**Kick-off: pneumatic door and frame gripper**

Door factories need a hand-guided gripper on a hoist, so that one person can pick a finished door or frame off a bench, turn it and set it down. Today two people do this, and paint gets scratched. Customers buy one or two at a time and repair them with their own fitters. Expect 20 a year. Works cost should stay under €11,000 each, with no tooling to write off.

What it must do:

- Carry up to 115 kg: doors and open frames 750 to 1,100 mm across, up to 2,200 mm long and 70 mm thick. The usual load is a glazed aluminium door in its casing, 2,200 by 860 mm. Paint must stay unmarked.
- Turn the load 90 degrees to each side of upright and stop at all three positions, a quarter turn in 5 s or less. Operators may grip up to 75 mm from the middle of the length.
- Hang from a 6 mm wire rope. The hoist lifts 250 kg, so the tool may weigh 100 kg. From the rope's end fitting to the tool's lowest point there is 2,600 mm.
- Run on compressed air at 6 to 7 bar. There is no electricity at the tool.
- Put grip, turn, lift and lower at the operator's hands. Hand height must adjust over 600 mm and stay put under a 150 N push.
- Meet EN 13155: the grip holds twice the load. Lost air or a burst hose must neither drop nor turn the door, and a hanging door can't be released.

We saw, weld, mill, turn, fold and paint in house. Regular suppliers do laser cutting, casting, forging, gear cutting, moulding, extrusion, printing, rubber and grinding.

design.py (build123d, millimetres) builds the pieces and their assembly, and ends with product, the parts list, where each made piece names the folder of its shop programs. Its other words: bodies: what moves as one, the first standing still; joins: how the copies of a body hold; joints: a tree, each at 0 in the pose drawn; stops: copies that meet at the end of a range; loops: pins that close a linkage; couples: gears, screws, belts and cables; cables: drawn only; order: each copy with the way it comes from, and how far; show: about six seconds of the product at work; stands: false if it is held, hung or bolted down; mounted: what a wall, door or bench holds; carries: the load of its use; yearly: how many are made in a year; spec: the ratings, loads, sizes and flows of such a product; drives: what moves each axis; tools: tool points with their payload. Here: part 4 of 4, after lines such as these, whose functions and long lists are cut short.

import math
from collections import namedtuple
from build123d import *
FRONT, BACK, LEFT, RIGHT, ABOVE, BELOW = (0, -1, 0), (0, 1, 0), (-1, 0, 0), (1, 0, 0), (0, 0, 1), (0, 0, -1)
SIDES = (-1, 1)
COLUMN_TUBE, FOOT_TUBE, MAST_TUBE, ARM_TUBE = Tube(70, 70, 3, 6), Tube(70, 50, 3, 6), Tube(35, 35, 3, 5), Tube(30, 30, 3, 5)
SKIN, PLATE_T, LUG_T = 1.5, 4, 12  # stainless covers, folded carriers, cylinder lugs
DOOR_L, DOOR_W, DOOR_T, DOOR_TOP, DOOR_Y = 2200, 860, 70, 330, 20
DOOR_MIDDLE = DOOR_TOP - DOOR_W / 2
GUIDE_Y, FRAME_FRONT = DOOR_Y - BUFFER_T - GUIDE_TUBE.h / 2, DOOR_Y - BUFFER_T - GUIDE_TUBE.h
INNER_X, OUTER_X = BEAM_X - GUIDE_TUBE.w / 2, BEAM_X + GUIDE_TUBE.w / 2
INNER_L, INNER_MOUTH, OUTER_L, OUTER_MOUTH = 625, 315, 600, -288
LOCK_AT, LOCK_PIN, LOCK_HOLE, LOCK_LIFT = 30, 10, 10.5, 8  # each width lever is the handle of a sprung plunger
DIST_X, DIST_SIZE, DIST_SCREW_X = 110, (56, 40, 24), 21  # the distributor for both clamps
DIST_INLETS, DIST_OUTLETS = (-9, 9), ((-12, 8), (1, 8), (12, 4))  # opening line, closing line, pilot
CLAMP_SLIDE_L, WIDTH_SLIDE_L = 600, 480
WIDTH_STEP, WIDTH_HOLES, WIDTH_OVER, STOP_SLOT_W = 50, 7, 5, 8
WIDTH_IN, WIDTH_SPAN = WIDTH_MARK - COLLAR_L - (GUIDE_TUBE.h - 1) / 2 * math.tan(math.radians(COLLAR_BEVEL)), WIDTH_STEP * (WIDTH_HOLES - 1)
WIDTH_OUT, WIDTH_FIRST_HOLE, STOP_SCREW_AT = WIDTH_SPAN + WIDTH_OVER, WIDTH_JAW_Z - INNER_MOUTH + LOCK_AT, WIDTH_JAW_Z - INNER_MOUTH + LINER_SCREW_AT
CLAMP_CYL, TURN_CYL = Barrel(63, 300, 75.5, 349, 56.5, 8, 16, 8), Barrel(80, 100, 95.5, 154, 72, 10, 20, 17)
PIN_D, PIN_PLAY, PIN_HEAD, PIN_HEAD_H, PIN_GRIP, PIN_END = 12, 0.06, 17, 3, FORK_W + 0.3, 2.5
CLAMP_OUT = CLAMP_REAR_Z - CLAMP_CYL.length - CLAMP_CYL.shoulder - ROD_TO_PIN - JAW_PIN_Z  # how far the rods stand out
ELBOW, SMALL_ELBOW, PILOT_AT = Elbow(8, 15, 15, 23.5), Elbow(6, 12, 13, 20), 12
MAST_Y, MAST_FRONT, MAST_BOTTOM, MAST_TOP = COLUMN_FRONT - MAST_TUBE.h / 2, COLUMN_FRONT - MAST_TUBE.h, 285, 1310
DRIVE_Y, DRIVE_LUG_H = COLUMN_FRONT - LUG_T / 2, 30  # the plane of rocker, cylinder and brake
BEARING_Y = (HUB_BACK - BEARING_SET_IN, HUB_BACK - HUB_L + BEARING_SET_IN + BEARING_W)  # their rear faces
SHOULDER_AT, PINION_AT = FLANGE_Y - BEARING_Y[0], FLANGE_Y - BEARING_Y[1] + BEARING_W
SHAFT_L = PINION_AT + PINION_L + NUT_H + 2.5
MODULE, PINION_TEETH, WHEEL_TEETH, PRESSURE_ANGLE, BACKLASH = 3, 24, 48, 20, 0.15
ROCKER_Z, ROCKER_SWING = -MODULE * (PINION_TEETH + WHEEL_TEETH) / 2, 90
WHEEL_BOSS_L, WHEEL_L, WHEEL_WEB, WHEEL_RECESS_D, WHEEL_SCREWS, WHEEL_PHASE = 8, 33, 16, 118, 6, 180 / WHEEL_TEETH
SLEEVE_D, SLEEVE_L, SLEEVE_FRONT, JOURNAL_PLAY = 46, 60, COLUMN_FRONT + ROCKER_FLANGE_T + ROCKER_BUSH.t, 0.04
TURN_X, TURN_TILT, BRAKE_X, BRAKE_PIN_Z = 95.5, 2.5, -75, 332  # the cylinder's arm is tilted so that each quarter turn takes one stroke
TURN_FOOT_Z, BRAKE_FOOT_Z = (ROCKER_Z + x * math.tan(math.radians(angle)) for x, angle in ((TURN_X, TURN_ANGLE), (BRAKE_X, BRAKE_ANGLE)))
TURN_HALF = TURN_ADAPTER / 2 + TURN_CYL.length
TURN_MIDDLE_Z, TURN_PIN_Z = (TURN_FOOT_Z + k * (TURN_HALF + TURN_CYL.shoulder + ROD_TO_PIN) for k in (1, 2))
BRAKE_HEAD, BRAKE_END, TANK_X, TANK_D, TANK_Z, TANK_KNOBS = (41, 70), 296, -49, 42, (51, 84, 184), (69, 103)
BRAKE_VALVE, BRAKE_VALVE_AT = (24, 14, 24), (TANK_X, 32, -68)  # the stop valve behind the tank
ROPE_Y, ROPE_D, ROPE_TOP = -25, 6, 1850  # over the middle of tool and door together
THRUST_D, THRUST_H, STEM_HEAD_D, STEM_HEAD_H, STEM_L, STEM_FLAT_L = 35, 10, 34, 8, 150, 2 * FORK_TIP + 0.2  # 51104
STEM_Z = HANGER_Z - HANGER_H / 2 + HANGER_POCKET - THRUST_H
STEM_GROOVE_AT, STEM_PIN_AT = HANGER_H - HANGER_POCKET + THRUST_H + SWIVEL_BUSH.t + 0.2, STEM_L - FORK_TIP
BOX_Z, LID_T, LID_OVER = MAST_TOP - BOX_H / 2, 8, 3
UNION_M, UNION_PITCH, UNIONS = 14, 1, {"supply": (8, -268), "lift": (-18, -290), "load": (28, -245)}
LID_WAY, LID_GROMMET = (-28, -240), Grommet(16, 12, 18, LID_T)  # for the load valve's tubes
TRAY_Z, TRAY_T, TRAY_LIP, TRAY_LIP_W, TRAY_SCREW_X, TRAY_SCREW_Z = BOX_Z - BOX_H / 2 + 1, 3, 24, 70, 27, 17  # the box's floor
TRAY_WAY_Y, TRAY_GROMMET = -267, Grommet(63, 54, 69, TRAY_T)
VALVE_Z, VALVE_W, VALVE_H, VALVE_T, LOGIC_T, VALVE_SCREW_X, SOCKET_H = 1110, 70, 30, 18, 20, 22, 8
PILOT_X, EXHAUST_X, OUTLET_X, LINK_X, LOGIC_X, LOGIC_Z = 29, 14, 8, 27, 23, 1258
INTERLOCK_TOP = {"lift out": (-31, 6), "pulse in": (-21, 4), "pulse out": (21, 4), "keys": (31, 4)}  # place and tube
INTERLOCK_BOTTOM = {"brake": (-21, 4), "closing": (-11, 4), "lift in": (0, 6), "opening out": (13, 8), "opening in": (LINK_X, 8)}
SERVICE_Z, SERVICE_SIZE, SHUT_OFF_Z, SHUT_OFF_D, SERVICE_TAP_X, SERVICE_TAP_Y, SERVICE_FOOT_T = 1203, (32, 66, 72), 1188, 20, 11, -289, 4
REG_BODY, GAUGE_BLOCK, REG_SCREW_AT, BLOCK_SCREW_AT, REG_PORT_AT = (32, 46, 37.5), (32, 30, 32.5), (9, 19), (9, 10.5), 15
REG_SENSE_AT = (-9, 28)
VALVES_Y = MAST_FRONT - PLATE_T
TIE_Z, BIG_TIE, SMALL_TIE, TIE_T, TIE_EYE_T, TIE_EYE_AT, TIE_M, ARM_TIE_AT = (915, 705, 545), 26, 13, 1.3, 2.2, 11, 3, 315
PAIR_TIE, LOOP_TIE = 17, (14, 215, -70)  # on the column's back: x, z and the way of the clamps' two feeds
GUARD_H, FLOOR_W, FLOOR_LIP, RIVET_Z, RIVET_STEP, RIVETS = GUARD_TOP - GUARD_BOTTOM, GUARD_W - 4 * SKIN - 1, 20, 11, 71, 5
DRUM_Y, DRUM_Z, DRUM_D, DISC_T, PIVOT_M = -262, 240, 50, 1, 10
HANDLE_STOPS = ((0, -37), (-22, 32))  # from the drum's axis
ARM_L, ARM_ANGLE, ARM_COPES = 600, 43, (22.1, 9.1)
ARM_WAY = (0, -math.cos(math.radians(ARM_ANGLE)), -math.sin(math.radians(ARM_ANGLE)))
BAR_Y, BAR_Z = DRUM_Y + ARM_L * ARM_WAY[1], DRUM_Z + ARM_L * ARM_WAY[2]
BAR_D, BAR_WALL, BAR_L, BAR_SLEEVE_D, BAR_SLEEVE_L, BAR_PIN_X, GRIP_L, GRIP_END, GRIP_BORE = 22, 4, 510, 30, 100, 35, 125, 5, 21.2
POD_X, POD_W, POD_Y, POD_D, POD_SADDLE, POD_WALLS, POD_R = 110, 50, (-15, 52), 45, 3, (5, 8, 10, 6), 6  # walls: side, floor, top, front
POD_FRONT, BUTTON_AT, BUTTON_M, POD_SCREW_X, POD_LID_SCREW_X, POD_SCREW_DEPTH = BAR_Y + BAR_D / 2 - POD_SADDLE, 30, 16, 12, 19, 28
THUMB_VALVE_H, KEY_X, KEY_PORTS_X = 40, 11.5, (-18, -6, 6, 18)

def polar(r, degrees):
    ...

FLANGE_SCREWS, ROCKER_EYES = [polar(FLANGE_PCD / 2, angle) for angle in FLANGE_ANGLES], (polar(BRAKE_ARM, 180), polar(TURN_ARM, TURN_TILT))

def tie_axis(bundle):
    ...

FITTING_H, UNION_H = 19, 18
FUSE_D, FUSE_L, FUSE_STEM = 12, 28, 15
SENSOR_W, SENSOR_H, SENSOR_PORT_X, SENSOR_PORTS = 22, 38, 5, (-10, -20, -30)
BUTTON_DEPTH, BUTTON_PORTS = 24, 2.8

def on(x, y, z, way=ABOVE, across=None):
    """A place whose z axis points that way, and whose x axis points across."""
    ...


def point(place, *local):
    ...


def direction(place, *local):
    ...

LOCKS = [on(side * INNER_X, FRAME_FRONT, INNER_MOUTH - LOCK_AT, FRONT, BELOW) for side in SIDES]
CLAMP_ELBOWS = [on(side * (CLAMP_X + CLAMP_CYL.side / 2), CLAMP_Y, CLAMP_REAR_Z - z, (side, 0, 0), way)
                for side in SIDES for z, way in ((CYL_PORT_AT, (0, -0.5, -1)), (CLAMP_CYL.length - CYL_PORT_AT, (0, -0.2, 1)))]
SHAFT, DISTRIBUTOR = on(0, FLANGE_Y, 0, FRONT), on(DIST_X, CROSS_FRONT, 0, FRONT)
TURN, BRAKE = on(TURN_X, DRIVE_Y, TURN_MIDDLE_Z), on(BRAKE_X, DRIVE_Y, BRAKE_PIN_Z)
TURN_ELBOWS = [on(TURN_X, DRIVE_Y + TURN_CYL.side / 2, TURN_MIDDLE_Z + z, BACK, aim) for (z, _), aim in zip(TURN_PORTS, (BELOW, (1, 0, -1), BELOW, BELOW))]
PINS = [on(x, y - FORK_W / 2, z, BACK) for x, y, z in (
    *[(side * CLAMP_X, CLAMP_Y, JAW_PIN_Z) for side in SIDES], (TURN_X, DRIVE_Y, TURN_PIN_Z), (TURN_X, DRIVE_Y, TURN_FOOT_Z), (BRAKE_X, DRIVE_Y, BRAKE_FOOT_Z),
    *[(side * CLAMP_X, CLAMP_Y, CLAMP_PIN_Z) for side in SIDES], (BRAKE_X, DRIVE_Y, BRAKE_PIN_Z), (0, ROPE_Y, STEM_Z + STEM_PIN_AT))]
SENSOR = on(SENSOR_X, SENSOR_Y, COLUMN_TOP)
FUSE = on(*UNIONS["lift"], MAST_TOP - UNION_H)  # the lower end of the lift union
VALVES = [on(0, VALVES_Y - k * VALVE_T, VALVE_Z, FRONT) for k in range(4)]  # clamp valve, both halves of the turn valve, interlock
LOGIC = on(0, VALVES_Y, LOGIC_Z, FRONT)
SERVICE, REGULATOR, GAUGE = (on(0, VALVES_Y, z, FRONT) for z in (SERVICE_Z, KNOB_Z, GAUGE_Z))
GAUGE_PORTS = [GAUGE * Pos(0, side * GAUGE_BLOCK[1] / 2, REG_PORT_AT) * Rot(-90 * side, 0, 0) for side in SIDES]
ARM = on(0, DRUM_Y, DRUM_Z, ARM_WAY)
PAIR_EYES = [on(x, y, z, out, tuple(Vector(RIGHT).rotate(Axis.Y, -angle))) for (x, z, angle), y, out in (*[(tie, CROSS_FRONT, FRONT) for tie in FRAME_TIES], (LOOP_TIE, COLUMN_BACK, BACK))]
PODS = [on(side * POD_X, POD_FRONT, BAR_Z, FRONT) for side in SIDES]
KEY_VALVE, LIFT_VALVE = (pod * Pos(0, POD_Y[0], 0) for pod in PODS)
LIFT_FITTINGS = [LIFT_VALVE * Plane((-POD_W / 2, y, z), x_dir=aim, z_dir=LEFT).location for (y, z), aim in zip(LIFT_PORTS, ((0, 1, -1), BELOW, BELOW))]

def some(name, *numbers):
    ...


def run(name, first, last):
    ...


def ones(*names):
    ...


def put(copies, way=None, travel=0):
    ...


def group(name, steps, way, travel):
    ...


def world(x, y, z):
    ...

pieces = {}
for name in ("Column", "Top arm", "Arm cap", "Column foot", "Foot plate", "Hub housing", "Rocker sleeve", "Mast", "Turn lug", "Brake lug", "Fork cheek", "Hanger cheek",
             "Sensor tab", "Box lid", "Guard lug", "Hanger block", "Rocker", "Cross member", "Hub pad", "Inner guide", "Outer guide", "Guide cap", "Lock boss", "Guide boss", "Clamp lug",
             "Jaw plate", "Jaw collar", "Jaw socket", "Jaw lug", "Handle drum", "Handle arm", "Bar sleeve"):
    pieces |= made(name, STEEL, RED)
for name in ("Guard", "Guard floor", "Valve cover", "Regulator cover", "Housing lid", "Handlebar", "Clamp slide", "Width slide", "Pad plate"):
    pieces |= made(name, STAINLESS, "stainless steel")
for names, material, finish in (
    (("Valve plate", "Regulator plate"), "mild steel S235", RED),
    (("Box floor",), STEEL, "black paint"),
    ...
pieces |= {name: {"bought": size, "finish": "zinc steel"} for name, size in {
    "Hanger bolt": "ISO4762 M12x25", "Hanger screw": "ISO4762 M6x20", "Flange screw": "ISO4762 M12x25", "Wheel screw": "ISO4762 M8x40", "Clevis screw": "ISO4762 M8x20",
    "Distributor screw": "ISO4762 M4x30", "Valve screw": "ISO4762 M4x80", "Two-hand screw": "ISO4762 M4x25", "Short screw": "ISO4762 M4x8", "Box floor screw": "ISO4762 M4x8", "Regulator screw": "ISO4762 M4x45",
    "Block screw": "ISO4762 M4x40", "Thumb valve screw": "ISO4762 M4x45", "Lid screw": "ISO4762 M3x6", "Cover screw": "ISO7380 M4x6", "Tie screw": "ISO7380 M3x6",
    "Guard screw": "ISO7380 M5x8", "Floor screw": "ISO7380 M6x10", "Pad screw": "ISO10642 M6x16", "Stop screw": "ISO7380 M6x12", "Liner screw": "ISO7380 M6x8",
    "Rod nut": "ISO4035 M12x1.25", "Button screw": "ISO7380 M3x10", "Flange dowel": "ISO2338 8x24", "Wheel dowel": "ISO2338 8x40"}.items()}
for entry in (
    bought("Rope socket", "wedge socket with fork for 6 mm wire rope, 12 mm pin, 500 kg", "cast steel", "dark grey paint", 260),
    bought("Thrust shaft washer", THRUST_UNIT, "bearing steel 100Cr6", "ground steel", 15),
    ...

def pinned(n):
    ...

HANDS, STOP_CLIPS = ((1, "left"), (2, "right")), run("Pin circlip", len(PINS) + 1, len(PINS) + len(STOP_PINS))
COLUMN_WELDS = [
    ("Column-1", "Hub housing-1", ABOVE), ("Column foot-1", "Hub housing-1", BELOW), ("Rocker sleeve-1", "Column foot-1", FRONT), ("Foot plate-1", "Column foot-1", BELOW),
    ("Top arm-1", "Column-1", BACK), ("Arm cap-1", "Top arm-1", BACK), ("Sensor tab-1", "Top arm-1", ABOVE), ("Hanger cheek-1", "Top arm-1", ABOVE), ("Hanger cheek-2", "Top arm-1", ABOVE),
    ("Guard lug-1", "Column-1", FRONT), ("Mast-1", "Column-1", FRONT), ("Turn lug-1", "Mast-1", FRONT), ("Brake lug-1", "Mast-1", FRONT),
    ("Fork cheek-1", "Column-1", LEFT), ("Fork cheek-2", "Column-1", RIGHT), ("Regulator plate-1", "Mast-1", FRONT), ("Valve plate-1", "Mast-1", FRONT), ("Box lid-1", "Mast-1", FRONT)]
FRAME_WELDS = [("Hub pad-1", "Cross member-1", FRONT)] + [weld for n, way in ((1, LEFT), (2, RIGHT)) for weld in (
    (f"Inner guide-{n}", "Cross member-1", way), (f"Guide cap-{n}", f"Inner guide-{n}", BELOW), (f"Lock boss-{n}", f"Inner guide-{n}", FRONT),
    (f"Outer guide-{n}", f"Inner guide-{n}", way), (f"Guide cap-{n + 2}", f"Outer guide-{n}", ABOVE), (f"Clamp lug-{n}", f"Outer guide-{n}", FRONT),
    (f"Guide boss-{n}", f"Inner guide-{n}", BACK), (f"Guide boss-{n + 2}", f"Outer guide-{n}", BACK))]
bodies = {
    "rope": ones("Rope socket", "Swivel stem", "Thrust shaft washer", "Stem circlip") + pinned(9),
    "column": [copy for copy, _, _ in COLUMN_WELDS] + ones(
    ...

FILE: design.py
# All welds are MIG fillets; the stainless slides are welded to their collars and sockets with 309L wire.
# Screws are set with a medium threadlocker. Gears, slides and pins are greased.
joins = [[a, b, "weld"] for a, b, _ in COLUMN_WELDS + FRAME_WELDS]
joins += [[lug, "Column-1", "weld"] for lug in ones("Turn lug", "Brake lug", "Box lid")] + [[end, "Handle arm-1", "weld"] for end in ones("Handle drum", "Bar sleeve")]
for n, _ in HANDS:
    joins += [[f"Width slide-{n}", f"Jaw collar-{n}", "weld"], [f"Jaw collar-{n}", f"Jaw plate-{n}", "weld"], [f"Clamp slide-{n}", f"Jaw socket-{n}", "weld"],
              [f"Jaw socket-{n}", f"Jaw plate-{n + 2}", "weld"], [f"Jaw lug-{n}", f"Jaw plate-{n + 2}", "weld"], [f"Jaw lug-{n}", f"Jaw socket-{n}", "weld"],
              [f"Jaw buffer-{n}", f"Jaw collar-{n}", "glue"], [f"Jaw buffer-{n + 2}", f"Jaw socket-{n}", "glue"], [f"Friction disc-{n}", "Handle drum-1", "glue"],
              [f"Beam buffer-{n}", f"Inner guide-{n}", "glue"], [f"Beam buffer-{n}", f"Outer guide-{n}", "glue"],
              [f"Shoe pin-{n}", f"Width slide-{n}", "press"], [f"Shoe pin-{n + 2}", f"Clamp slide-{n}", "press"],
              [f"Bearing inner ring-{n}", "Main shaft-1", "press"], [f"Rocker bush-{n}", "Rocker sleeve-1", "press"],
              [f"Grip-{n}", "Handlebar-1", "press"], [f"Bar pin-{n}", "Bar sleeve-1", "press"], [f"Bar pin-{n}", "Handlebar-1", "press"],
              [f"Stop pin-{n}", "Fork cheek-1", "press"], [STOP_CLIPS[n - 1], f"Stop pin-{n}", "snap"]]
joins += [[f"Jaw pad-{n}", f"Pad plate-{n}", "glue"] for n in range(1, 5)]
joins += [["Swivel bush-1", "Hanger block-1", "press"], ["Flange dowel-1", "Hub pad-1", "press"], ["Wheel dowel-1", "Rocker shaft-1", "press"]]
joins += [["Thrust housing washer-1", "Hanger block-1", "press"]]  # a push fit, which the hanging weight keeps from turning
joins += [["Hose fuse-1", "Lift union-1", "press"]]  # pushed in, and held by the union's claws
joins += [[*pinned(n)[::-1], "snap"] for n in range(1, len(PINS) + 1)]
joins += [[*ones(*pair), "press"] for pair in (("Regulator knob", "Regulator"), ("Gauge dial", "Gauge case"), ("Gauge pointer", "Gauge case"),
                                               ("Green key", "Key valve"), ("Red key", "Key valve"))]  # these move inside their bought units


def handle_stop(y, z, way):
    """How far the handle rises until the arm meets the pin at that place."""
    return ARM_ANGLE + math.degrees(math.atan2(z, -y) - way * math.asin((ARM_TUBE.h + PIN_D) / 2 / math.hypot(y, z)))


HANDLE_RANGE = [handle_stop(*stop, way) for stop, way in zip(HANDLE_STOPS, SIDES)]
TURN_RANGE, DOOR_AWAY = ROCKER_SWING * WHEEL_TEETH / PINION_TEETH, 100
joints = [
    # The swivel turns all round, but the coiled tubes allow only about a turn each way
    {"name": "swing", "type": "hinge", "on": "rope", "moves": "column", "at": world(0, ROPE_Y, STEM_Z), "axis": ABOVE},
    {"name": "rotation", "type": "hinge", "on": "column", "moves": "frame", "at": world(0, BEARING_Y[0], 0), "axis": FRONT, "range": [0, TURN_RANGE]},
    {"name": "rocker", "type": "hinge", "on": "column", "moves": "rocker", "at": world(0, SLEEVE_FRONT, ROCKER_Z), "axis": BACK, "range": [0, ROCKER_SWING]},
    {"name": "cylinder pivot", "type": "hinge", "on": "column", "moves": "upper rod", "at": world(TURN_X, DRIVE_Y, TURN_PIN_Z), "axis": FRONT},
    {"name": "upper stroke", "type": "slide", "on": "upper rod", "moves": "turn cylinder", "at": world(TURN_X, DRIVE_Y, TURN_MIDDLE_Z + TURN_HALF), "axis": BELOW, "range": [0, TURN_CYL.stroke]},
    {"name": "lower stroke", "type": "slide", "on": "turn cylinder", "moves": "lower rod", "at": world(TURN_X, DRIVE_Y, TURN_MIDDLE_Z - TURN_HALF), "axis": BELOW, "range": [0, TURN_CYL.stroke]},
    {"name": "brake pivot", "type": "hinge", "on": "column", "moves": "brake", "at": world(BRAKE_X, DRIVE_Y, BRAKE_PIN_Z), "axis": FRONT},
    {"name": "brake stroke", "type": "slide", "on": "brake", "moves": "brake rod", "at": world(BRAKE_X, DRIVE_Y, BRAKE_PIN_Z - BRAKE_END), "axis": ABOVE},
    # 100 N on the lever pull the bolt with 6 kN, through a needle bearing; the discs then hold 131 N m at a friction of 0.42, or 218 N on the bar.
    {"name": "handle", "type": "hinge", "on": "column", "moves": "handle", "at": world(0, DRUM_Y, DRUM_Z), "axis": LEFT, "range": HANDLE_RANGE, "holds_by": ["Friction disc-2", "Fork cheek-2"]},
    # The door is gripped by the pads, and comes away only when the jaws are open
    {"name": "door", "type": "slide", "on": "frame", "moves": "door", "at": world(0, DOOR_Y, 0), "axis": BACK, "range": [0, DOOR_AWAY], "loose": True},
]
for (n, hand), side in zip(HANDS, SIDES):
    joints += [
        {"name": f"{hand} clamp", "type": "slide", "on": "frame", "moves": f"{hand} clamp jaw", "at": world(side * OUTER_X, GUIDE_Y, OUTER_MOUTH), "axis": BELOW, "range": [-CLAMP_OUT, CLAMP_CYL.stroke - CLAMP_OUT]},
        # The lever is pulled to free the slide. Let go, its spring drives the pin into the next hole: it can't be left undone, or tightened between holes.
        {"name": f"{hand} lock", "type": "slide", "on": "frame", "moves": f"{hand} lever", "at": point(LOCKS[n - 1], 0, 0, 0), "axis": FRONT, "range": [0, LOCK_LIFT],
         "holds_by": [f"Width lever-{n}", f"Width plunger-{n}"]},
        {"name": f"{hand} width", "type": "slide", "on": "frame", "moves": f"{hand} width jaw", "at": world(side * INNER_X, GUIDE_Y, INNER_MOUTH), "axis": ABOVE, "range": [-WIDTH_IN, WIDTH_OUT],
         "after": {f"{hand} lock": LOCK_LIFT}, "holds_by": [f"Width lever-{n}", f"Width slide-{n}"]}]


def pin_steps(*numbers):
    return [put(some("Pivot pin", *numbers), FRONT, 35), put(some("Pin circlip", *numbers), BACK, 10)]


def jaw_steps(n, slide, socket, inward, *more):
    outward = [-c for c in inward]
    return [put(f"Jaw plate-{n}"), put(socket, inward, 30), put(slide, inward, 40), *more, put(f"Jaw buffer-{n}", BACK, 20),
            *group(f"pad {n}", [put(f"Pad plate-{n}"), put(f"Jaw pad-{n}", inward, 10)], inward, 20), put(some("Pad screw", 2 * n - 1, 2 * n), outward, 25),
            put(f"Mouth liner-{n}", inward, CLAMP_SLIDE_L + 10), put(f"Tail shoe-{n}", inward, 40), put(f"Shoe pin-{n}", RIGHT, 45)]


def fork_steps(n, way):
    return [put(f"Rod nut-{n}", way, 30), put(f"Rod fork-{n}", way, 30)]


frame_steps = [put("Cross member-1"), *[put(copy, way, 40) for copy, _, way in FRAME_WELDS], put("Flange dowel-1", FRONT, 30),
               put("Distributor-1", FRONT, 20), put(some("Distributor screw", 1, 2), FRONT, 40), put(some("Middle tie", 1, 2), FRONT, 15), put(some("Tie screw", 8, 9), FRONT, 30)]
jaw_fitting = []
for (n, hand), outside in zip(HANDS, (LEFT, RIGHT)):
    jaw_fitting += group(f"{hand} width jaw", jaw_steps(n, f"Width slide-{n}", f"Jaw collar-{n}", BELOW), ABOVE, WIDTH_SLIDE_L + 40)
    jaw_fitting += group(f"{hand} clamp jaw", jaw_steps(n + 2, f"Clamp slide-{n}", f"Jaw socket-{n}", ABOVE, put(f"Jaw lug-{n}", FRONT, 20)), BELOW, CLAMP_SLIDE_L)
    jaw_fitting += group(f"{hand} cylinder", [put([f"Clamp cylinder-{n}", f"Clamp rod-{n}"]), put(f"Rear clevis-{n}", ABOVE, 20), put(run("Clevis screw", 4 * n - 3, 4 * n), ABOVE, 30),
                                              put([f"Elbow-{n}", f"Check valve-{n}"], outside, 15), *fork_steps(n, BELOW)], outside, 60)
jaw_fitting += [*pin_steps(1, 2, 6, 7), put(some("Stop screw", 1, 2) + some("Liner screw", 1, 2), BACK, 15),
                *[put([f"Width plunger-{n}", f"Width lever-{n}"], FRONT, 25) for n, _ in HANDS], put(some("Beam buffer", 1, 2), BACK, 20)]

handle_steps = [put("Handle arm-1"), put("Handle drum-1", [-c for c in ARM_WAY], 30), put("Bar sleeve-1", ARM_WAY, 30), put("Handlebar-1", RIGHT, BAR_L), put(some("Bar pin", 1, 2), BELOW, 40),
                put(some("Button housing", 1, 2), BACK, 20), put(run("Short screw", 3, 6), BACK, 55), put(some("Push button", 1, 2), BACK, 65), put(some("Button bezel", 1, 2), FRONT, 20),
                put(run("Button screw", 1, 4), FRONT, 15), put("Friction disc-1", LEFT, 10), put("Friction disc-2", RIGHT, 10)]
for n, hand in HANDS:
    handle_steps += group(f"{hand} lid", [put(f"Housing lid-{n}"), put(f"Grommet-{n}", BACK, 10)], BACK, 55)
handle_steps += [put(run("Lid screw", 1, 4), ABOVE, 15), put(ones("Key valve", "Green key", "Red key"), BELOW, 20),
                 *group("lift valve", [put(ones("Lift valve", "Lift lever", "Lower lever")), put("Silencer-5", LEFT, 15), put(some("Small elbow", 5, 6), LEFT, 15)], BELOW, 40),
                 put(run("Thumb valve screw", 1, 4), BELOW, 55), put("Grip-1", LEFT, GRIP_L + 5), put("Grip-2", RIGHT, GRIP_L + 5),
                 put("Small tie-3", LEFT, 15), put("Tie screw-6", LEFT, 15), put("Small tie-4", RIGHT, 15), put("Tie screw-7", RIGHT, 15)]

# The weldments are powder-coated before anything is fitted to them.
order = [
    put("Hub housing-1"), *[put(copy, way, 90) for copy, _, way in COLUMN_WELDS],
    put("Hub circlip-1", BACK, 30), put("Hub circlip-2", FRONT, 30),
    put("Rocker bush-1", FRONT, 25), put("Rocker bush-2", BACK, 25), put(some("Stop buffer", 1, 2), ABOVE, 15),
    put("Rocker shaft-1", FRONT, 100), put("Rocker circlip-1", BACK, 15),
    *group("main shaft", [put("Main shaft-1"), put(["Bearing outer ring-1", "Bearing inner ring-1"], FRONT, SHAFT_L - SHOULDER_AT + 10)], BACK, SHAFT_L),
    put("Bearing spacer-1", FRONT, 140), put(["Bearing outer ring-2", "Bearing inner ring-2"], FRONT, 80), put("Key-1", RIGHT, 15), put("Pinion-1", FRONT, 60), put("Locknut-1", FRONT, 25),
    put("Wheel dowel-1", FRONT, 50), put("Rocker-1", FRONT, 70), put("Gear wheel-1", FRONT, 60), put(run("Wheel screw", 1, WHEEL_SCREWS), FRONT, 60),
    put("Middle tie-3", BACK, 15), put("Tie screw-10", BACK, 30), *group("frame", frame_steps, BACK, 40), put(run("Flange screw", 1, len(FLANGE_SCREWS)), BACK, 35),
    *jaw_fitting,
    *group("turn cylinder", [put(["Turn cylinder-1", "Turn rod-1", "Turn rod-2"]), put(run("Small elbow", 1, 4), BACK, 15), *fork_steps(3, ABOVE), *fork_steps(4, BELOW)], RIGHT, 80),
    *group("brake", [put(ones("Brake barrel", "Brake head", "Brake tank", "Brake rod")), *fork_steps(5, BELOW)], LEFT, 80), *pin_steps(3, 4, 5, 8),
    *group("guard", [put("Guard-1"), put("Guard floor-1", BACK, 120), put(run("Guard rivet", 1, RIVETS), FRONT, 15), put("Gear cover-1", BACK, 100), put(some("Cover rivet", 1, 2), BELOW, 15)], FRONT, 130),
    put(some("Guard screw", 1, 2), ABOVE, 15), put(some("Floor screw", 1, 2), BELOW, 15),
    put(ones("Bulkhead union", "Lift union", "Load union"), ABOVE, 40), put("Lid grommet-1", ABOVE, 20), put("Two-hand valve-1", FRONT, 90), put(some("Two-hand screw", 1, 2), FRONT, 100), put("Hose fuse-1", BELOW, 20),
    put("Service unit-1", FRONT, 90), put(some("Short screw", 1, 2), FRONT, 100),
    *group("clamp valve", [put("Clamp valve-1"), put(some("Silencer", 1, 2), ABOVE, 15)], FRONT, 90),
    *group("turn valve", [put("Turn valve-1"), put(some("Silencer", 3, 4), ABOVE, 15)], FRONT, 70),
    put("Grip interlock-1", FRONT, 50), put(some("Valve screw", 1, 2), FRONT, 100),
    *group("box floor", [put("Box floor-1"), put("Floor grommet-1", ABOVE, 15)], BELOW, 70),
    put(some("Box floor screw", 1, 2), FRONT, 100), put("Valve cover-1", FRONT, 100),
    put(ones("Regulator", "Regulator knob"), FRONT, 40), put(some("Regulator screw", 1, 2), FRONT, 50),
    *group("gauge block", [put("Gauge block-1"), put("Straight fitting-1", BELOW, 15), put("Straight fitting-2", ABOVE, 15)], FRONT, 90),
    put(some("Block screw", 1, 2), FRONT, 50), put(ones("Gauge case", "Gauge dial", "Gauge pointer"), FRONT, 20),
    *group("regulator cover", [put("Regulator cover-1"), put("Rating plate-1", FRONT, 10), put(some("Plate rivet", 1, 2), FRONT, 15)], FRONT, 100),
    put(some("Cover screw", 1, 2, 3, 7, 8, 9), LEFT, 15), put(some("Cover screw", 4, 5, 6, 10, 11, 12), RIGHT, 15),
    put(run("Large tie", 1, 3), RIGHT, 40), put(run("Tie screw", 1, 3), RIGHT, 40), put(some("Small tie", 1, 2), LEFT, 40), put(some("Tie screw", 4, 5), LEFT, 40),
    *group("handle", handle_steps, FRONT, 70), put("Pivot bolt-1", LEFT, 110), put("Lever bearing-1", RIGHT, 25), put("Handle lever-1", RIGHT, 25),
    put(some("Stop pin", 1, 2), LEFT, 100), put(STOP_CLIPS, RIGHT, 10),
    put("Load valve-1", BELOW, 30), put("Load valve cap-1", ABOVE, 20),
    *group("swivel", [put("Hanger block-1"), put("Swivel bush-1", ABOVE, 25), put("Grease nipple-1", RIGHT, 15), put(ones("Thrust housing washer", "Thrust balls", "Thrust shaft washer"), BELOW, 30),
                      put("Swivel stem-1", BELOW, STEM_L + 20), put("Stem circlip-1", ABOVE, 100)], ABOVE, 130),
    put(["Hanger bolt-1", *run("Hanger screw", 1, 4)], FRONT, 35), put(["Hanger bolt-2", *run("Hanger screw", 5, 8)], BACK, 35),
    put("Rope socket-1", ABOVE, 40), *pin_steps(9),
    put(bodies["door"], BACK, 150),  # the jaws are open for this, and close after
]


# ---------------------------------------------------------------- rope and air tubes

BLACK, PUSHED_IN, LEAD_OUT = "#17171a plastic", 6, 3


def socket(body, place, mouth, way):
    """A push-in socket: its body, its mouth, and the way out of it."""
    return body, Vector(point(place, *mouth)), Vector(direction(place, *way)).normalized()


def elbow_socket(body, place, elbow):
    return socket(body, place, (elbow.reach, 0, elbow.height), RIGHT)


def valve_socket(n, x, side):
    return socket("column", VALVES[n], (x, side * (VALVE_H / 2 + SOCKET_H), VALVE_T / 2), (0, side, 0))


def service_socket(x, y, side):
    return socket("column", SERVICE, (x, side * (SERVICE_SIZE[1] / 2 + SOCKET_H), VALVES_Y - y), (0, side, 0))


def union_socket(name, side):
    return socket("column", on(*UNIONS[name], MAST_TOP + LID_T / 2), (0, 0, side * (UNION_H + LID_T / 2)), (0, 0, side))


def interlock_socket(name):
    side = 1 if name in INTERLOCK_TOP else -1
    return valve_socket(3, (INTERLOCK_TOP | INTERLOCK_BOTTOM)[name][0], side)


def logic_socket(x, side):
    return socket("column", LOGIC, (x, side * (VALVE_H / 2 + SOCKET_H), VALVE_T / 2), (0, side, 0))


def regulator_socket(side):
    return socket("column", REGULATOR, (0, side * REG_BODY[1] / 2, REG_PORT_AT), (0, side, 0))


def gauge_socket(n):
    return socket("column", GAUGE_PORTS[n], (0, 0, FITTING_H), ABOVE)


def load_socket(n):
    return socket("column", SENSOR, (SENSOR_PORT_X, -SENSOR_W / 2 - SOCKET_H, SENSOR_PORTS[n]), FRONT)


def distributor_socket(way, across):
    wide, high, deep = DIST_SIZE
    return socket("frame", DISTRIBUTOR, (wide / 2 + SOCKET_H, -across, deep / 2) if way[0] else (across, way[1] * (high / 2 + SOCKET_H), deep / 2), way)


def thumb_socket(valve, n):
    return socket("handle", valve, (KEY_PORTS_X[n], -THUMB_VALVE_H / 2, -POD_D - SOCKET_H), BELOW)


def button_socket(n, side):
    """Taken at the grommet's face: the button's port lies straight behind it."""
    return *socket("handle", PODS[n], (side * BUTTON_PORTS, BUTTON_AT, -POD_D - SKIN - 2), BELOW), POD_D + SKIN + 2 - BUTTON_DEPTH + PUSHED_IN


def via(body, *points):
    return [(body, Vector(world(*p[:3])), Vector(p[3]).normalized() if p[3:] else None) for p in points]


def line(d, finish, stops):
    """A smooth run through these places; where no direction is given, it follows the arc through the neighbours."""
    through = []
    for k, (body, p, way) in enumerate(stops):
        before, after = p - stops[max(k - 1, 0)][1], stops[min(k + 1, len(stops) - 1)][1] - p
        if way is None:
            way = before + after if k in (0, len(stops) - 1) else before / before.length ** 2 + after / after.length ** 2
        through.append([body, [round(c, 1) for c in p], [round(c, 3) for c in way.normalized()]])
    return {"d": d, "finish": finish, "through": through}


def pushed(end, sense):
    body, mouth, out, deep = (*end, PUSHED_IN)[:4]
    return [(body, mouth + out * along, out * sense) for along in (-deep, LEAD_OUT)][::sense]


def tube(d, start, end, *stops, finish=BLACK):
    return line(d, finish, pushed(start, 1) + [stop for leg in stops for stop in leg] + (pushed(end, -1) if end else []))


def tied(side, slot, *heights):
    """Down the mast, in that place in the bundle."""
    x = side * (MAST_TUBE.w / 2 + tie_axis(BIG_TIE if side > 0 else SMALL_TIE))
    return via("column", *[(x + slot[0], MAST_Y + slot[1], z + k, BELOW) for z in heights for k in (5, -5)])


def beside_arm(side, slot, *lengths):
    x = side * (ARM_TUBE.w / 2 + tie_axis(SMALL_TIE))
    return [("handle", Vector(point(ARM, x + slot[0], -slot[1], length)), Vector(ARM_WAY)) for length in lengths]


def shifted(points, slot):
    return [(x + slot[0], y + 0.7 * slot[1], z - 0.7 * slot[1]) for x, y, z in points]


LEFT_SWEEP, RIGHT_SWEEP = ((-38, -228, 410), (-55, -285, 260), (-38, -400, 125)), ((52, -232, 430), (86, -312, 270), (70, -410, 115))  # slack for the handle's hinge


def to_handle(side, mast_slot, arm_slot):
    """From the top tie to the tie on the handle's arm."""
    sweep, ties = (RIGHT_SWEEP, TIE_Z) if side > 0 else (LEFT_SWEEP, TIE_Z[::2])
    return tied(side, mast_slot, *ties) + via("column", *shifted(sweep[:2], arm_slot)) + via("handle", *shifted(sweep[2:], arm_slot)) + beside_arm(side, arm_slot, ARM_TIE_AT - 5, ARM_TIE_AT + 5)


FAN_Z = 985  # where the tubes part for the two sides of the mast


def through_floor(slot, fan, above=0):
    """Through that place in the floor's grommet, straight from so far above it, and on to its place in the fan below."""
    middle = TRAY_Z + TRAY_T / 2
    return via("column", *[(slot[0], TRAY_WAY_Y + slot[1], z, BELOW) for z in [middle + above] * bool(above) + [middle]], (*fan, FAN_Z))


def before_valves(x):
    return via("column", *[(x, VALVES_Y - 3 * VALVE_T - LOGIC_T - 4, VALVE_Z + side * VALVE_H / 2, BELOW) for side in (1, -1)])


def past_valves(side):
    return via("column", (side * 31, -248, 1195), *[(side * (VALVE_W / 2 + 4), -260, VALVE_Z + k * VALVE_H / 2, BELOW) for k in (1, -1)])


LEFT_SLOTS = [polar(3.7, 72 * k) for k in range(5)]


def to_key(start, n, mast_slot, slot, *first):
    x = KEY_PORTS_X[n] - POD_X
    return tube(4, start, thumb_socket(KEY_VALVE, n), *first, to_handle(-1, mast_slot, slot), beside_arm(-1, slot, 440),
                via("handle", *shifted([(-36, -612, -145)], slot), (x + 30, -600 - 5 * n, BAR_Z + POD_Y[0] - THUMB_VALVE_H / 2 + 3)))


def to_turn_port(start, n, way_out, slot, x, y, *loop):
    """Behind the lug, down beside the column, and up into the elbow: the loop rolls as the cylinder travels."""
    return tube(6, start, elbow_socket("turn cylinder", TURN_ELBOWS[n], SMALL_ELBOW), way_out, tied(1, slot, *TIE_Z), via("column", (x, y - 24, 465), (x, y, 390, BELOW)), via("turn cylinder", *loop))


def in_tie(n, out, aside=0):
    """Through a tie on the cross member or the column's back, so far from the middle of its loop."""
    eye = PAIR_EYES[n]
    return [("column" if n == 2 else "frame", Vector(point(eye, TIE_EYE_AT, aside, tie_axis(PAIR_TIE) + out)), Vector(direction(eye, *RIGHT)))]


LOOP_R, LOOP_Y, LOOP_LEAD = 100, -101, 52


def round_hub(side):
    """Like a clock's spring: a turn and an eighth clockwise round the shaft. The frame's half turn unwinds it to a radius of 160, so it is never taut."""
    def coiled(body, *angles):
        return via(body, *[(x, LOOP_Y - LOOP_LEAD * angle / 360 + 4.2 * side, z, (z, 0, -x)) for angle in angles for x, z in [polar(LOOP_R, angle)]])

    beside = via("column", (40, -180 + 5 * side, 484), (40.5, -138 + 5.5 * side, 415), (38, -110 + 4.5 * side, 350), (22, -103 + 4.2 * side, 280))
    return beside + in_tie(2, 4.1 * side) + coiled("column", 20, -35, -90) + coiled("frame", -180, -235) + via("frame", (55 + 4 * side, -52 + 4 * side, 100 + 7 * side))


def to_clamp(n, k, near, far):
    """Opening line, closing line or pilot, from the distributor through the tie to the left or right cylinder."""
    (across, d), port_at = DIST_OUTLETS[k], CLAMP_ELBOWS[2 * n + bool(k)]
    end = socket("frame", port_at, (ELBOW.reach, PILOT_AT * (k == 2), ELBOW.height), RIGHT)
    return tube(d, distributor_socket((FRONT, RIGHT)[n], across), end, via("frame", *near), in_tie(n, *((4.1, 0), (-4.1, 0), (0, 5.5 - 11 * n))[k]), via("frame", *far))


WRAP_R, WRAP_PITCH, WRAP = 6.3, 8, (ARM_TIE_AT + 8, 443)


def spiral_wrap(side):
    """Round the tubes that run beside the handle's arm."""
    quarters = range(4 * (WRAP[1] - WRAP[0]) // WRAP_PITCH + 1)
    return line(2.5, BLACK, [(body, at, None) for k in quarters for body, at, _ in beside_arm(side, polar(WRAP_R, 90 * k), WRAP[0] + k * WRAP_PITCH / 4)])


def through_lid(x, y):
    return via("column", *[(LID_WAY[0] + x, LID_WAY[1] + y, MAST_TOP + z, ABOVE) for z in (-3, LID_T + 3)], (-44, -200 + 2 * y, 1384 + 3 * x - 1.5 * y))


COIL_Y, COIL_R, COIL_TURNS, COIL_STEPS = -275, 41, 8, 6
COIL_SPINE = Spline((10, COIL_Y, 1418), (52, COIL_Y, 1480), (76, COIL_Y, 1545), (76, COIL_Y, 1622), (66, COIL_Y, 1735))


def coil(name, lane, finish):
    """Three tubes, bonded side by side and coiled; they go on to the hoist."""
    turns = []
    for k in range(COIL_TURNS * COIL_STEPS + 1):
        part, (across, back) = k / (COIL_TURNS * COIL_STEPS), polar(COIL_R, -k * 360 / COIL_STEPS)
        along = COIL_SPINE % part
        turns.append(tuple(COIL_SPINE @ part + along * 8 * lane + Vector(BACK).cross(along) * across + Vector(BACK) * back))
    return tube(8, union_socket(name, 1), None, via("column", *turns), finish=finish)


# There is no electric rail and no board: one air supply, 6 to 7 bar and 300 l/min, works everything.
#   Supply: red coil -> service unit (shut-off, filter, check valve) -> clamp, turn, key and lift valves, and on to both buttons.
#   Closing line: clamp valve -> regulator and gauge -> distributor on the frame -> a piloted check valve in each cylinder's rod port, 8 mm.
#   Opening line: clamp valve -> grip interlock -> distributor -> each cylinder's rear port, 8 mm, and the check valves' pilots, 4 mm.
#     Whichever tube bursts, or if the air fails, each cylinder keeps its own air and its grip.
#   Both buttons together -> two-hand valve -> load valve -> grip interlock -> clamp valve: one press closes the jaws, the next opens them.
#     The load valve is sprung shut. It opens only while the black coil shows a pressure above 0.3 bar and below that of a lifted door: a torn tube blocks release.
#     The interlock lets air through the opening line only while the buttons are held or the grip is made: a hand off a button stops the jaws.
#   The grip is made when the closing line stands 5.5 bar above the opening line. Only then, or with the jaws right open, does the interlock pass lift and keys.
#   Rotation: green key, red key or both -> turn valve -> upright (lower cylinder out), 0 degrees (both in) or 180 (both out), 6 mm. Both cylinders stay under supply.
#     Either key -> grip interlock -> the oil brake's stop valve, 4 mm. With the keys let go, a tube torn or the air off, it is shut, and the oil holds the frame.
#   Lift: lift valve's levers -> grip interlock (which never blocks lowering) -> hose fuse -> white coil -> the hoist, which is a machine of its own.
#     The red and black coils take their air at the hoist, and have their hose fuses there. The white coil has a second one there, as the hoist's air comes back through it on lowering.
#   Stop: every motion is hold-to-run from the handlebar. The knob in the valve cover shuts the supply off and vents it, for service.
cables = [
    line(ROPE_D, "bright steel", via("rope", (0, ROPE_Y, STEM_Z + STEM_PIN_AT + 40), (0, ROPE_Y, ROPE_TOP))),
    coil("supply", 1, "#d8281e plastic"),
    coil("lift", 0, "white plastic"),
    coil("load", -1, "#2a2a30 plastic"),
    tube(8, union_socket("supply", -1), service_socket(*UNIONS["supply"], 1)),
    *[tube(8, service_socket(0, VALVES_Y - (n + 0.5) * VALVE_T, -1), valve_socket(n, 0, 1)) for n in (0, 1)],
    # Clamps
    tube(8, valve_socket(0, -OUTLET_X, -1), regulator_socket(1), through_floor((-7, 21), (-4, -242)), via("column", (-1, -239, 920))),
    line(8, BLACK, [pushed(regulator_socket(-1), 1)[0], pushed(gauge_socket(1), -1)[1]]),
    tube(8, gauge_socket(0), distributor_socket(BACK, DIST_INLETS[0]), via("column", (18, -227, 665)), tied(1, (-5, -7.2), TIE_Z[2]), round_hub(-1)),
    tube(8, valve_socket(0, LINK_X, -1), interlock_socket("opening in"), via("column", (LINK_X, -260, 1055, FRONT))),
    tube(8, interlock_socket("opening out"), distributor_socket(BACK, DIST_INLETS[1]), through_floor((15, -13), (18, -251)), tied(1, (-7, 1.6), *TIE_Z), round_hub(1)),
    to_clamp(0, 0, [(52, -49, -72), (-40, -51, -74), (-150, -50, -32)], [(-265, -58, 16), (-378, -90, 19), (-437, -83, 22)]),
    to_clamp(0, 1, [(56, -42, -83), (-40, -42, -78), (-150, -41, -32)], [(-265, -50, 10), (-376, -85, 3), (-448, -80, -85)]),
    to_clamp(0, 2, [(60, -45, -91), (-40, -46, -84), (-150, -46, -38)], [(-265, -55, 5), (-372, -88, -2), (-443, -84, -88), (-456, -50, -180)]),
    to_clamp(1, 0, [(172, -47, 6)], [(265, -54, -43), (335, -76, -80), (385, -86, -78), (444, -80, -22)]),
    to_clamp(1, 1, [(172, -42, -1)], [(265, -46, -45), (335, -68, -84), (385, -85, -122), (440, -82, -180)]),
    to_clamp(1, 2, [(172, -46, -9)], [(263, -51, -50), (333, -73, -89), (383, -88, -128), (439, -87, -185)]),
    *[line(20, BLACK, via("frame", *ends)) for ends in (((-340, -79, 14), (-345, -80, 14)), ((325, -69, -78), (329, -70.5, -80)))],  # a band where each set of tubes forks
    tube(4, socket("column", REGULATOR, (REG_SENSE_AT[0], REG_BODY[1] / 2, REG_SENSE_AT[1]), BACK), interlock_socket("closing"), via("column", (-9, -253, 920), (-9, -267, FAN_Z)),
         via("column", (-8, TRAY_WAY_Y - 12, TRAY_Z, ABOVE))),
    # Rotation
    to_turn_port(valve_socket(2, OUTLET_X, -1), 0, through_floor((8, -1), (27, -241)), (9.7, 0.5), 58, -138, (58, -138, 283, BELOW), (77, -134, 264, RIGHT), (TURN_X, -130, 283, ABOVE)),
    to_turn_port(valve_socket(2, -OUTLET_X, -1), 1, through_floor((-8, -1), (24, -229)), (1, 9.6), 50, -130, (42, -130, 135, BELOW), (83, -130, 94, RIGHT), (124, -130, 135, ABOVE), (124, -130, 190, ABOVE)),
    to_turn_port(valve_socket(1, OUTLET_X, -1), 2, through_floor((8, 15), (31, -226)), (7, 6.6), 57, -130, (50, -130, 127, BELOW), (73, -130, 104, RIGHT), (TURN_X, -130, 127, ABOVE)),
    to_turn_port(valve_socket(1, -OUTLET_X, -1), 3, through_floor((-7, 11), (15, -232)), (2.6, 2.2), 51, -138, (43, -138, 110, BELOW), (56, -138, 20, BELOW), (56, -136, -12, BELOW), (76, -133, -32, RIGHT),
                 (TURN_X, -130, -12, ABOVE)),
    to_key(valve_socket(1, -PILOT_X, -1), 1, LEFT_SLOTS[2], (-2.2, 2.2), through_floor((-19, 14), (-26, -228))),
    to_key(valve_socket(2, -PILOT_X, -1), 2, LEFT_SLOTS[0], (2.2, 2.2), through_floor((-22, -2), (-26, -248))),
    to_key(service_socket(-SERVICE_TAP_X, SERVICE_TAP_Y, -1), 3, LEFT_SLOTS[3], (-2.2, -2.2), before_valves(-SERVICE_TAP_X), through_floor((-9, -22), (-35, -254))),
    tube(4, valve_socket(1, PILOT_X, 1), interlock_socket("keys"), via("column", (30, -269, 1153, FRONT))),
    tube(4, interlock_socket("brake"), socket("brake", BRAKE * Pos(BRAKE_VALVE_AT), (BRAKE_VALVE[0] / 2 + SOCKET_H, 0, 0), RIGHT), through_floor((-18, -14), (-22, -243)),
         tied(-1, LEFT_SLOTS[1], *TIE_Z[::2]), via("column", (-38, -190, 470), (-42, -166, 390), (-46, -158, 305)), via("brake", (-70, -159, 268))),
    # Buttons and interlock
    tube(4, thumb_socket(KEY_VALVE, 0), button_socket(0, -1), via("handle", (-120, -606, -172, ABOVE))),
    tube(4, thumb_socket(LIFT_VALVE, 3), button_socket(1, 1), via("handle", (120, -606, -172, ABOVE))),
    tube(4, logic_socket(-LOGIC_X, -1), button_socket(0, 1), past_valves(-1), through_floor((-23, 6), (-33, -242)), to_handle(-1, LEFT_SLOTS[4], (2.2, -2.2)), beside_arm(-1, (2.2, -2.2), 440),
         via("handle", (-36, -618, -150), (-62, -616, -180), (-98, -612, -160))),
    tube(4, logic_socket(LOGIC_X, -1), button_socket(1, -1), past_valves(1), via("column", (24, -260, 1068)), through_floor((17, 7), (25, -235)), to_handle(1, (1.8, -3.8), (0, 4.2)), via("handle", (66, -545, -35), (100, -606, -125))),
    tube(4, logic_socket(-LOGIC_X, 1), load_socket(1), through_lid(1.5, 3)),
    tube(4, interlock_socket("pulse in"), load_socket(2), via("column", (-22, -272, 1200), (-34, -250, 1262)), through_lid(-3.5, 0)),
    tube(4, interlock_socket("pulse out"), valve_socket(0, PILOT_X, 1), via("column", (25, -260, 1163, BACK))),
    tube(4, union_socket("load", -1), load_socket(0), via("column", (2, -254, 1262, LEFT), (-25, -250, 1285)), through_lid(2.5, -2.5)),
    # Lift
    line(17, BLACK, to_handle(1, (4, -6.5), (0, 0))[-6:-1]),  # the conduit round the three tubes to the right hand
    tube(6, service_socket(SERVICE_TAP_X, SERVICE_TAP_Y, -1), elbow_socket("handle", LIFT_FITTINGS[0], SMALL_ELBOW), before_valves(SERVICE_TAP_X), through_floor((7, -22), (24, -259)),
         to_handle(1, (2.5, -9.4), (-3.1, -1)), via("handle", (55, -565, -55))),
    tube(6, socket("column", FUSE, (0, 0, -FUSE_L), BELOW), interlock_socket("lift out"), via("column", (-27, -289, 1210))),
    tube(6, interlock_socket("lift in"), elbow_socket("handle", LIFT_FITTINGS[1], SMALL_ELBOW), through_floor((1, -13), (21, -290)),
         to_handle(1, (7.8, -5.8), (3.1, -1)), via("handle", (62, -552, -60), (70, -590, -180))),
    spiral_wrap(-1),
]


def both(joint, value):
    return {f"{hand} {joint}": value for _, hand in HANDS}


product = {
    "name": "Door and frame gripper",
    "yearly": 20,

    "pieces": pieces,
    "bodies": bodies,
    "joins": joins,
    "joints": joints,
    "couples": [{"follows": "rotation", "drive": "rocker", "ratio": WHEEL_TEETH / PINION_TEETH, "between": ["Pinion-1", "Gear wheel-1"]}],
    "loops": [{"between": ["lower rod", "rocker"], "at": world(TURN_X, DRIVE_Y, TURN_FOOT_Z), "axis": FRONT},
              {"between": ["brake rod", "rocker"], "at": world(BRAKE_X, DRIVE_Y, BRAKE_FOOT_Z), "axis": FRONT}],
    # Upright, the cylinders' end caps stop the frame, at 90.1 degrees. The forks are set on their threads so that the buffers meet at both ends.
    # A door of 115 kg arrives with 5.6 J, which the cylinders' cushions take.
    "stops": [{"joint": "rotation", "at": 0, "between": ["Rocker-1", "Stop buffer-1"]}, {"joint": "rotation", "at": TURN_RANGE, "between": ["Rocker-1", "Stop buffer-2"]},
              *[{"joint": "handle", "at": angle, "between": ["Handle arm-1", f"Stop pin-{n}"]} for n, angle in enumerate(HANDLE_RANGE, 1)],
              *[{"joint": f"{hand} width", "at": -WIDTH_IN, "between": [f"Jaw collar-{n}", f"Mouth liner-{n}"]} for n, hand in HANDS],
              *[{"joint": f"{hand} width", "at": WIDTH_OUT, "between": [f"Width slide-{n}", f"Stop screw-{n}"]} for n, hand in HANDS]],
    # The rocker drives the rotation at twice its speed and half its torque. At 6 bar the cylinder pulls 2827 N: on 95.5 mm where the door lies (rated), on 141 mm
    # where it stands. Peak: 3519 N push at 7 bar on 141 mm. The frame so gets 135 N m lying and 199 upright, less 15 % for seals, gears and brake.
    # Upright, a door of 115 kg that is 100 mm off the axis, as drawn, asks 113 N m and the frame 22. Lying, it may be gripped 100 mm off its middle.
    # After seals and greased liners a clamp presses with 1310 N at 6 bar, 2.2 times its 600 N of a lying door. Four pads hold an upright door with 2620 N
    # at a friction of 0.5, 2.3 times its weight, and 2.1 times at the interlock's 5.5 bar; EN 13155 asks for 2.
    "drives": [{"joint": "rocker", "by": ["Turn cylinder-1", "Turn rod-2"], "rated": 270, "peak": 496, "speed": 12.5, "brake": True},
               *[{"joint": f"{hand} clamp", "by": [f"Clamp cylinder-{n}", f"Clamp rod-{n}"], "rated": 1750, "peak": 2040, "speed": 75} for n, hand in HANDS]],
    "tools": [{"on": "Cross member-1", "at": world(0, DOOR_Y + DOOR_T / 2, DOOR_MIDDLE), "payload_kg": 115}],
    "cables": cables,
    "order": order,
    "show": [{"move": {**both("lock", LOCK_LIFT), **both("clamp", 80)}, "seconds": 0.6}, {"move": both("width", WIDTH_STEP), "seconds": 0.4}, {"move": both("width", 0), "seconds": 0.4},
             {"move": {**both("lock", 0), **both("clamp", 0)}, "seconds": 0.8}, {"move": {"rocker": ROCKER_SWING / 2, "handle": 25}, "seconds": 1.4}, {"move": {"swing": 35}, "seconds": 0.6},
             {"move": {"rocker": ROCKER_SWING, "swing": 0, "handle": 0}, "seconds": 1.4}, {"move": {"rocker": 0}, "seconds": 1.8}],
    "stands": False,
    "mounted": ["Rope socket-1"],  # it hangs on the hoist's rope, which is taken as fixed
    "carries": [{"on": some("Jaw pad", 3, 4), "newtons": 1130}],
    "spec": {
        "grams": 86000,
        # A fixed jaw takes the clamp's pull at 7 bar and, when it is underneath, half the door.
        "loads": [{"on": f"Jaw pad-{n}", "newtons": 2600, "way": ABOVE} for n, _ in HANDS] + [{"joint": "rotation", "newton_metres": 135}, {"in": "Gauge block-1", "bar": 7}],
        # The rated door as drawn, upright, where the cylinder's lever is longest; and lying, gripped 75 mm off its middle, where the lever is shortest.
        "work": [{"drive": "rocker", "by": "fluid", "out": "rotation", "travel": TURN_RANGE, "newtons": asked, "rated": given} for asked, given in ((135000, 399000), (85000, 270000))],
        "flows": [{"of": "air", "bar": 7, "in": point(GAUGE_PORTS[1], 0, 0, 1), "out": point(GAUGE_PORTS[0], 0, 0, 1), "bore": 5}],
    },
}
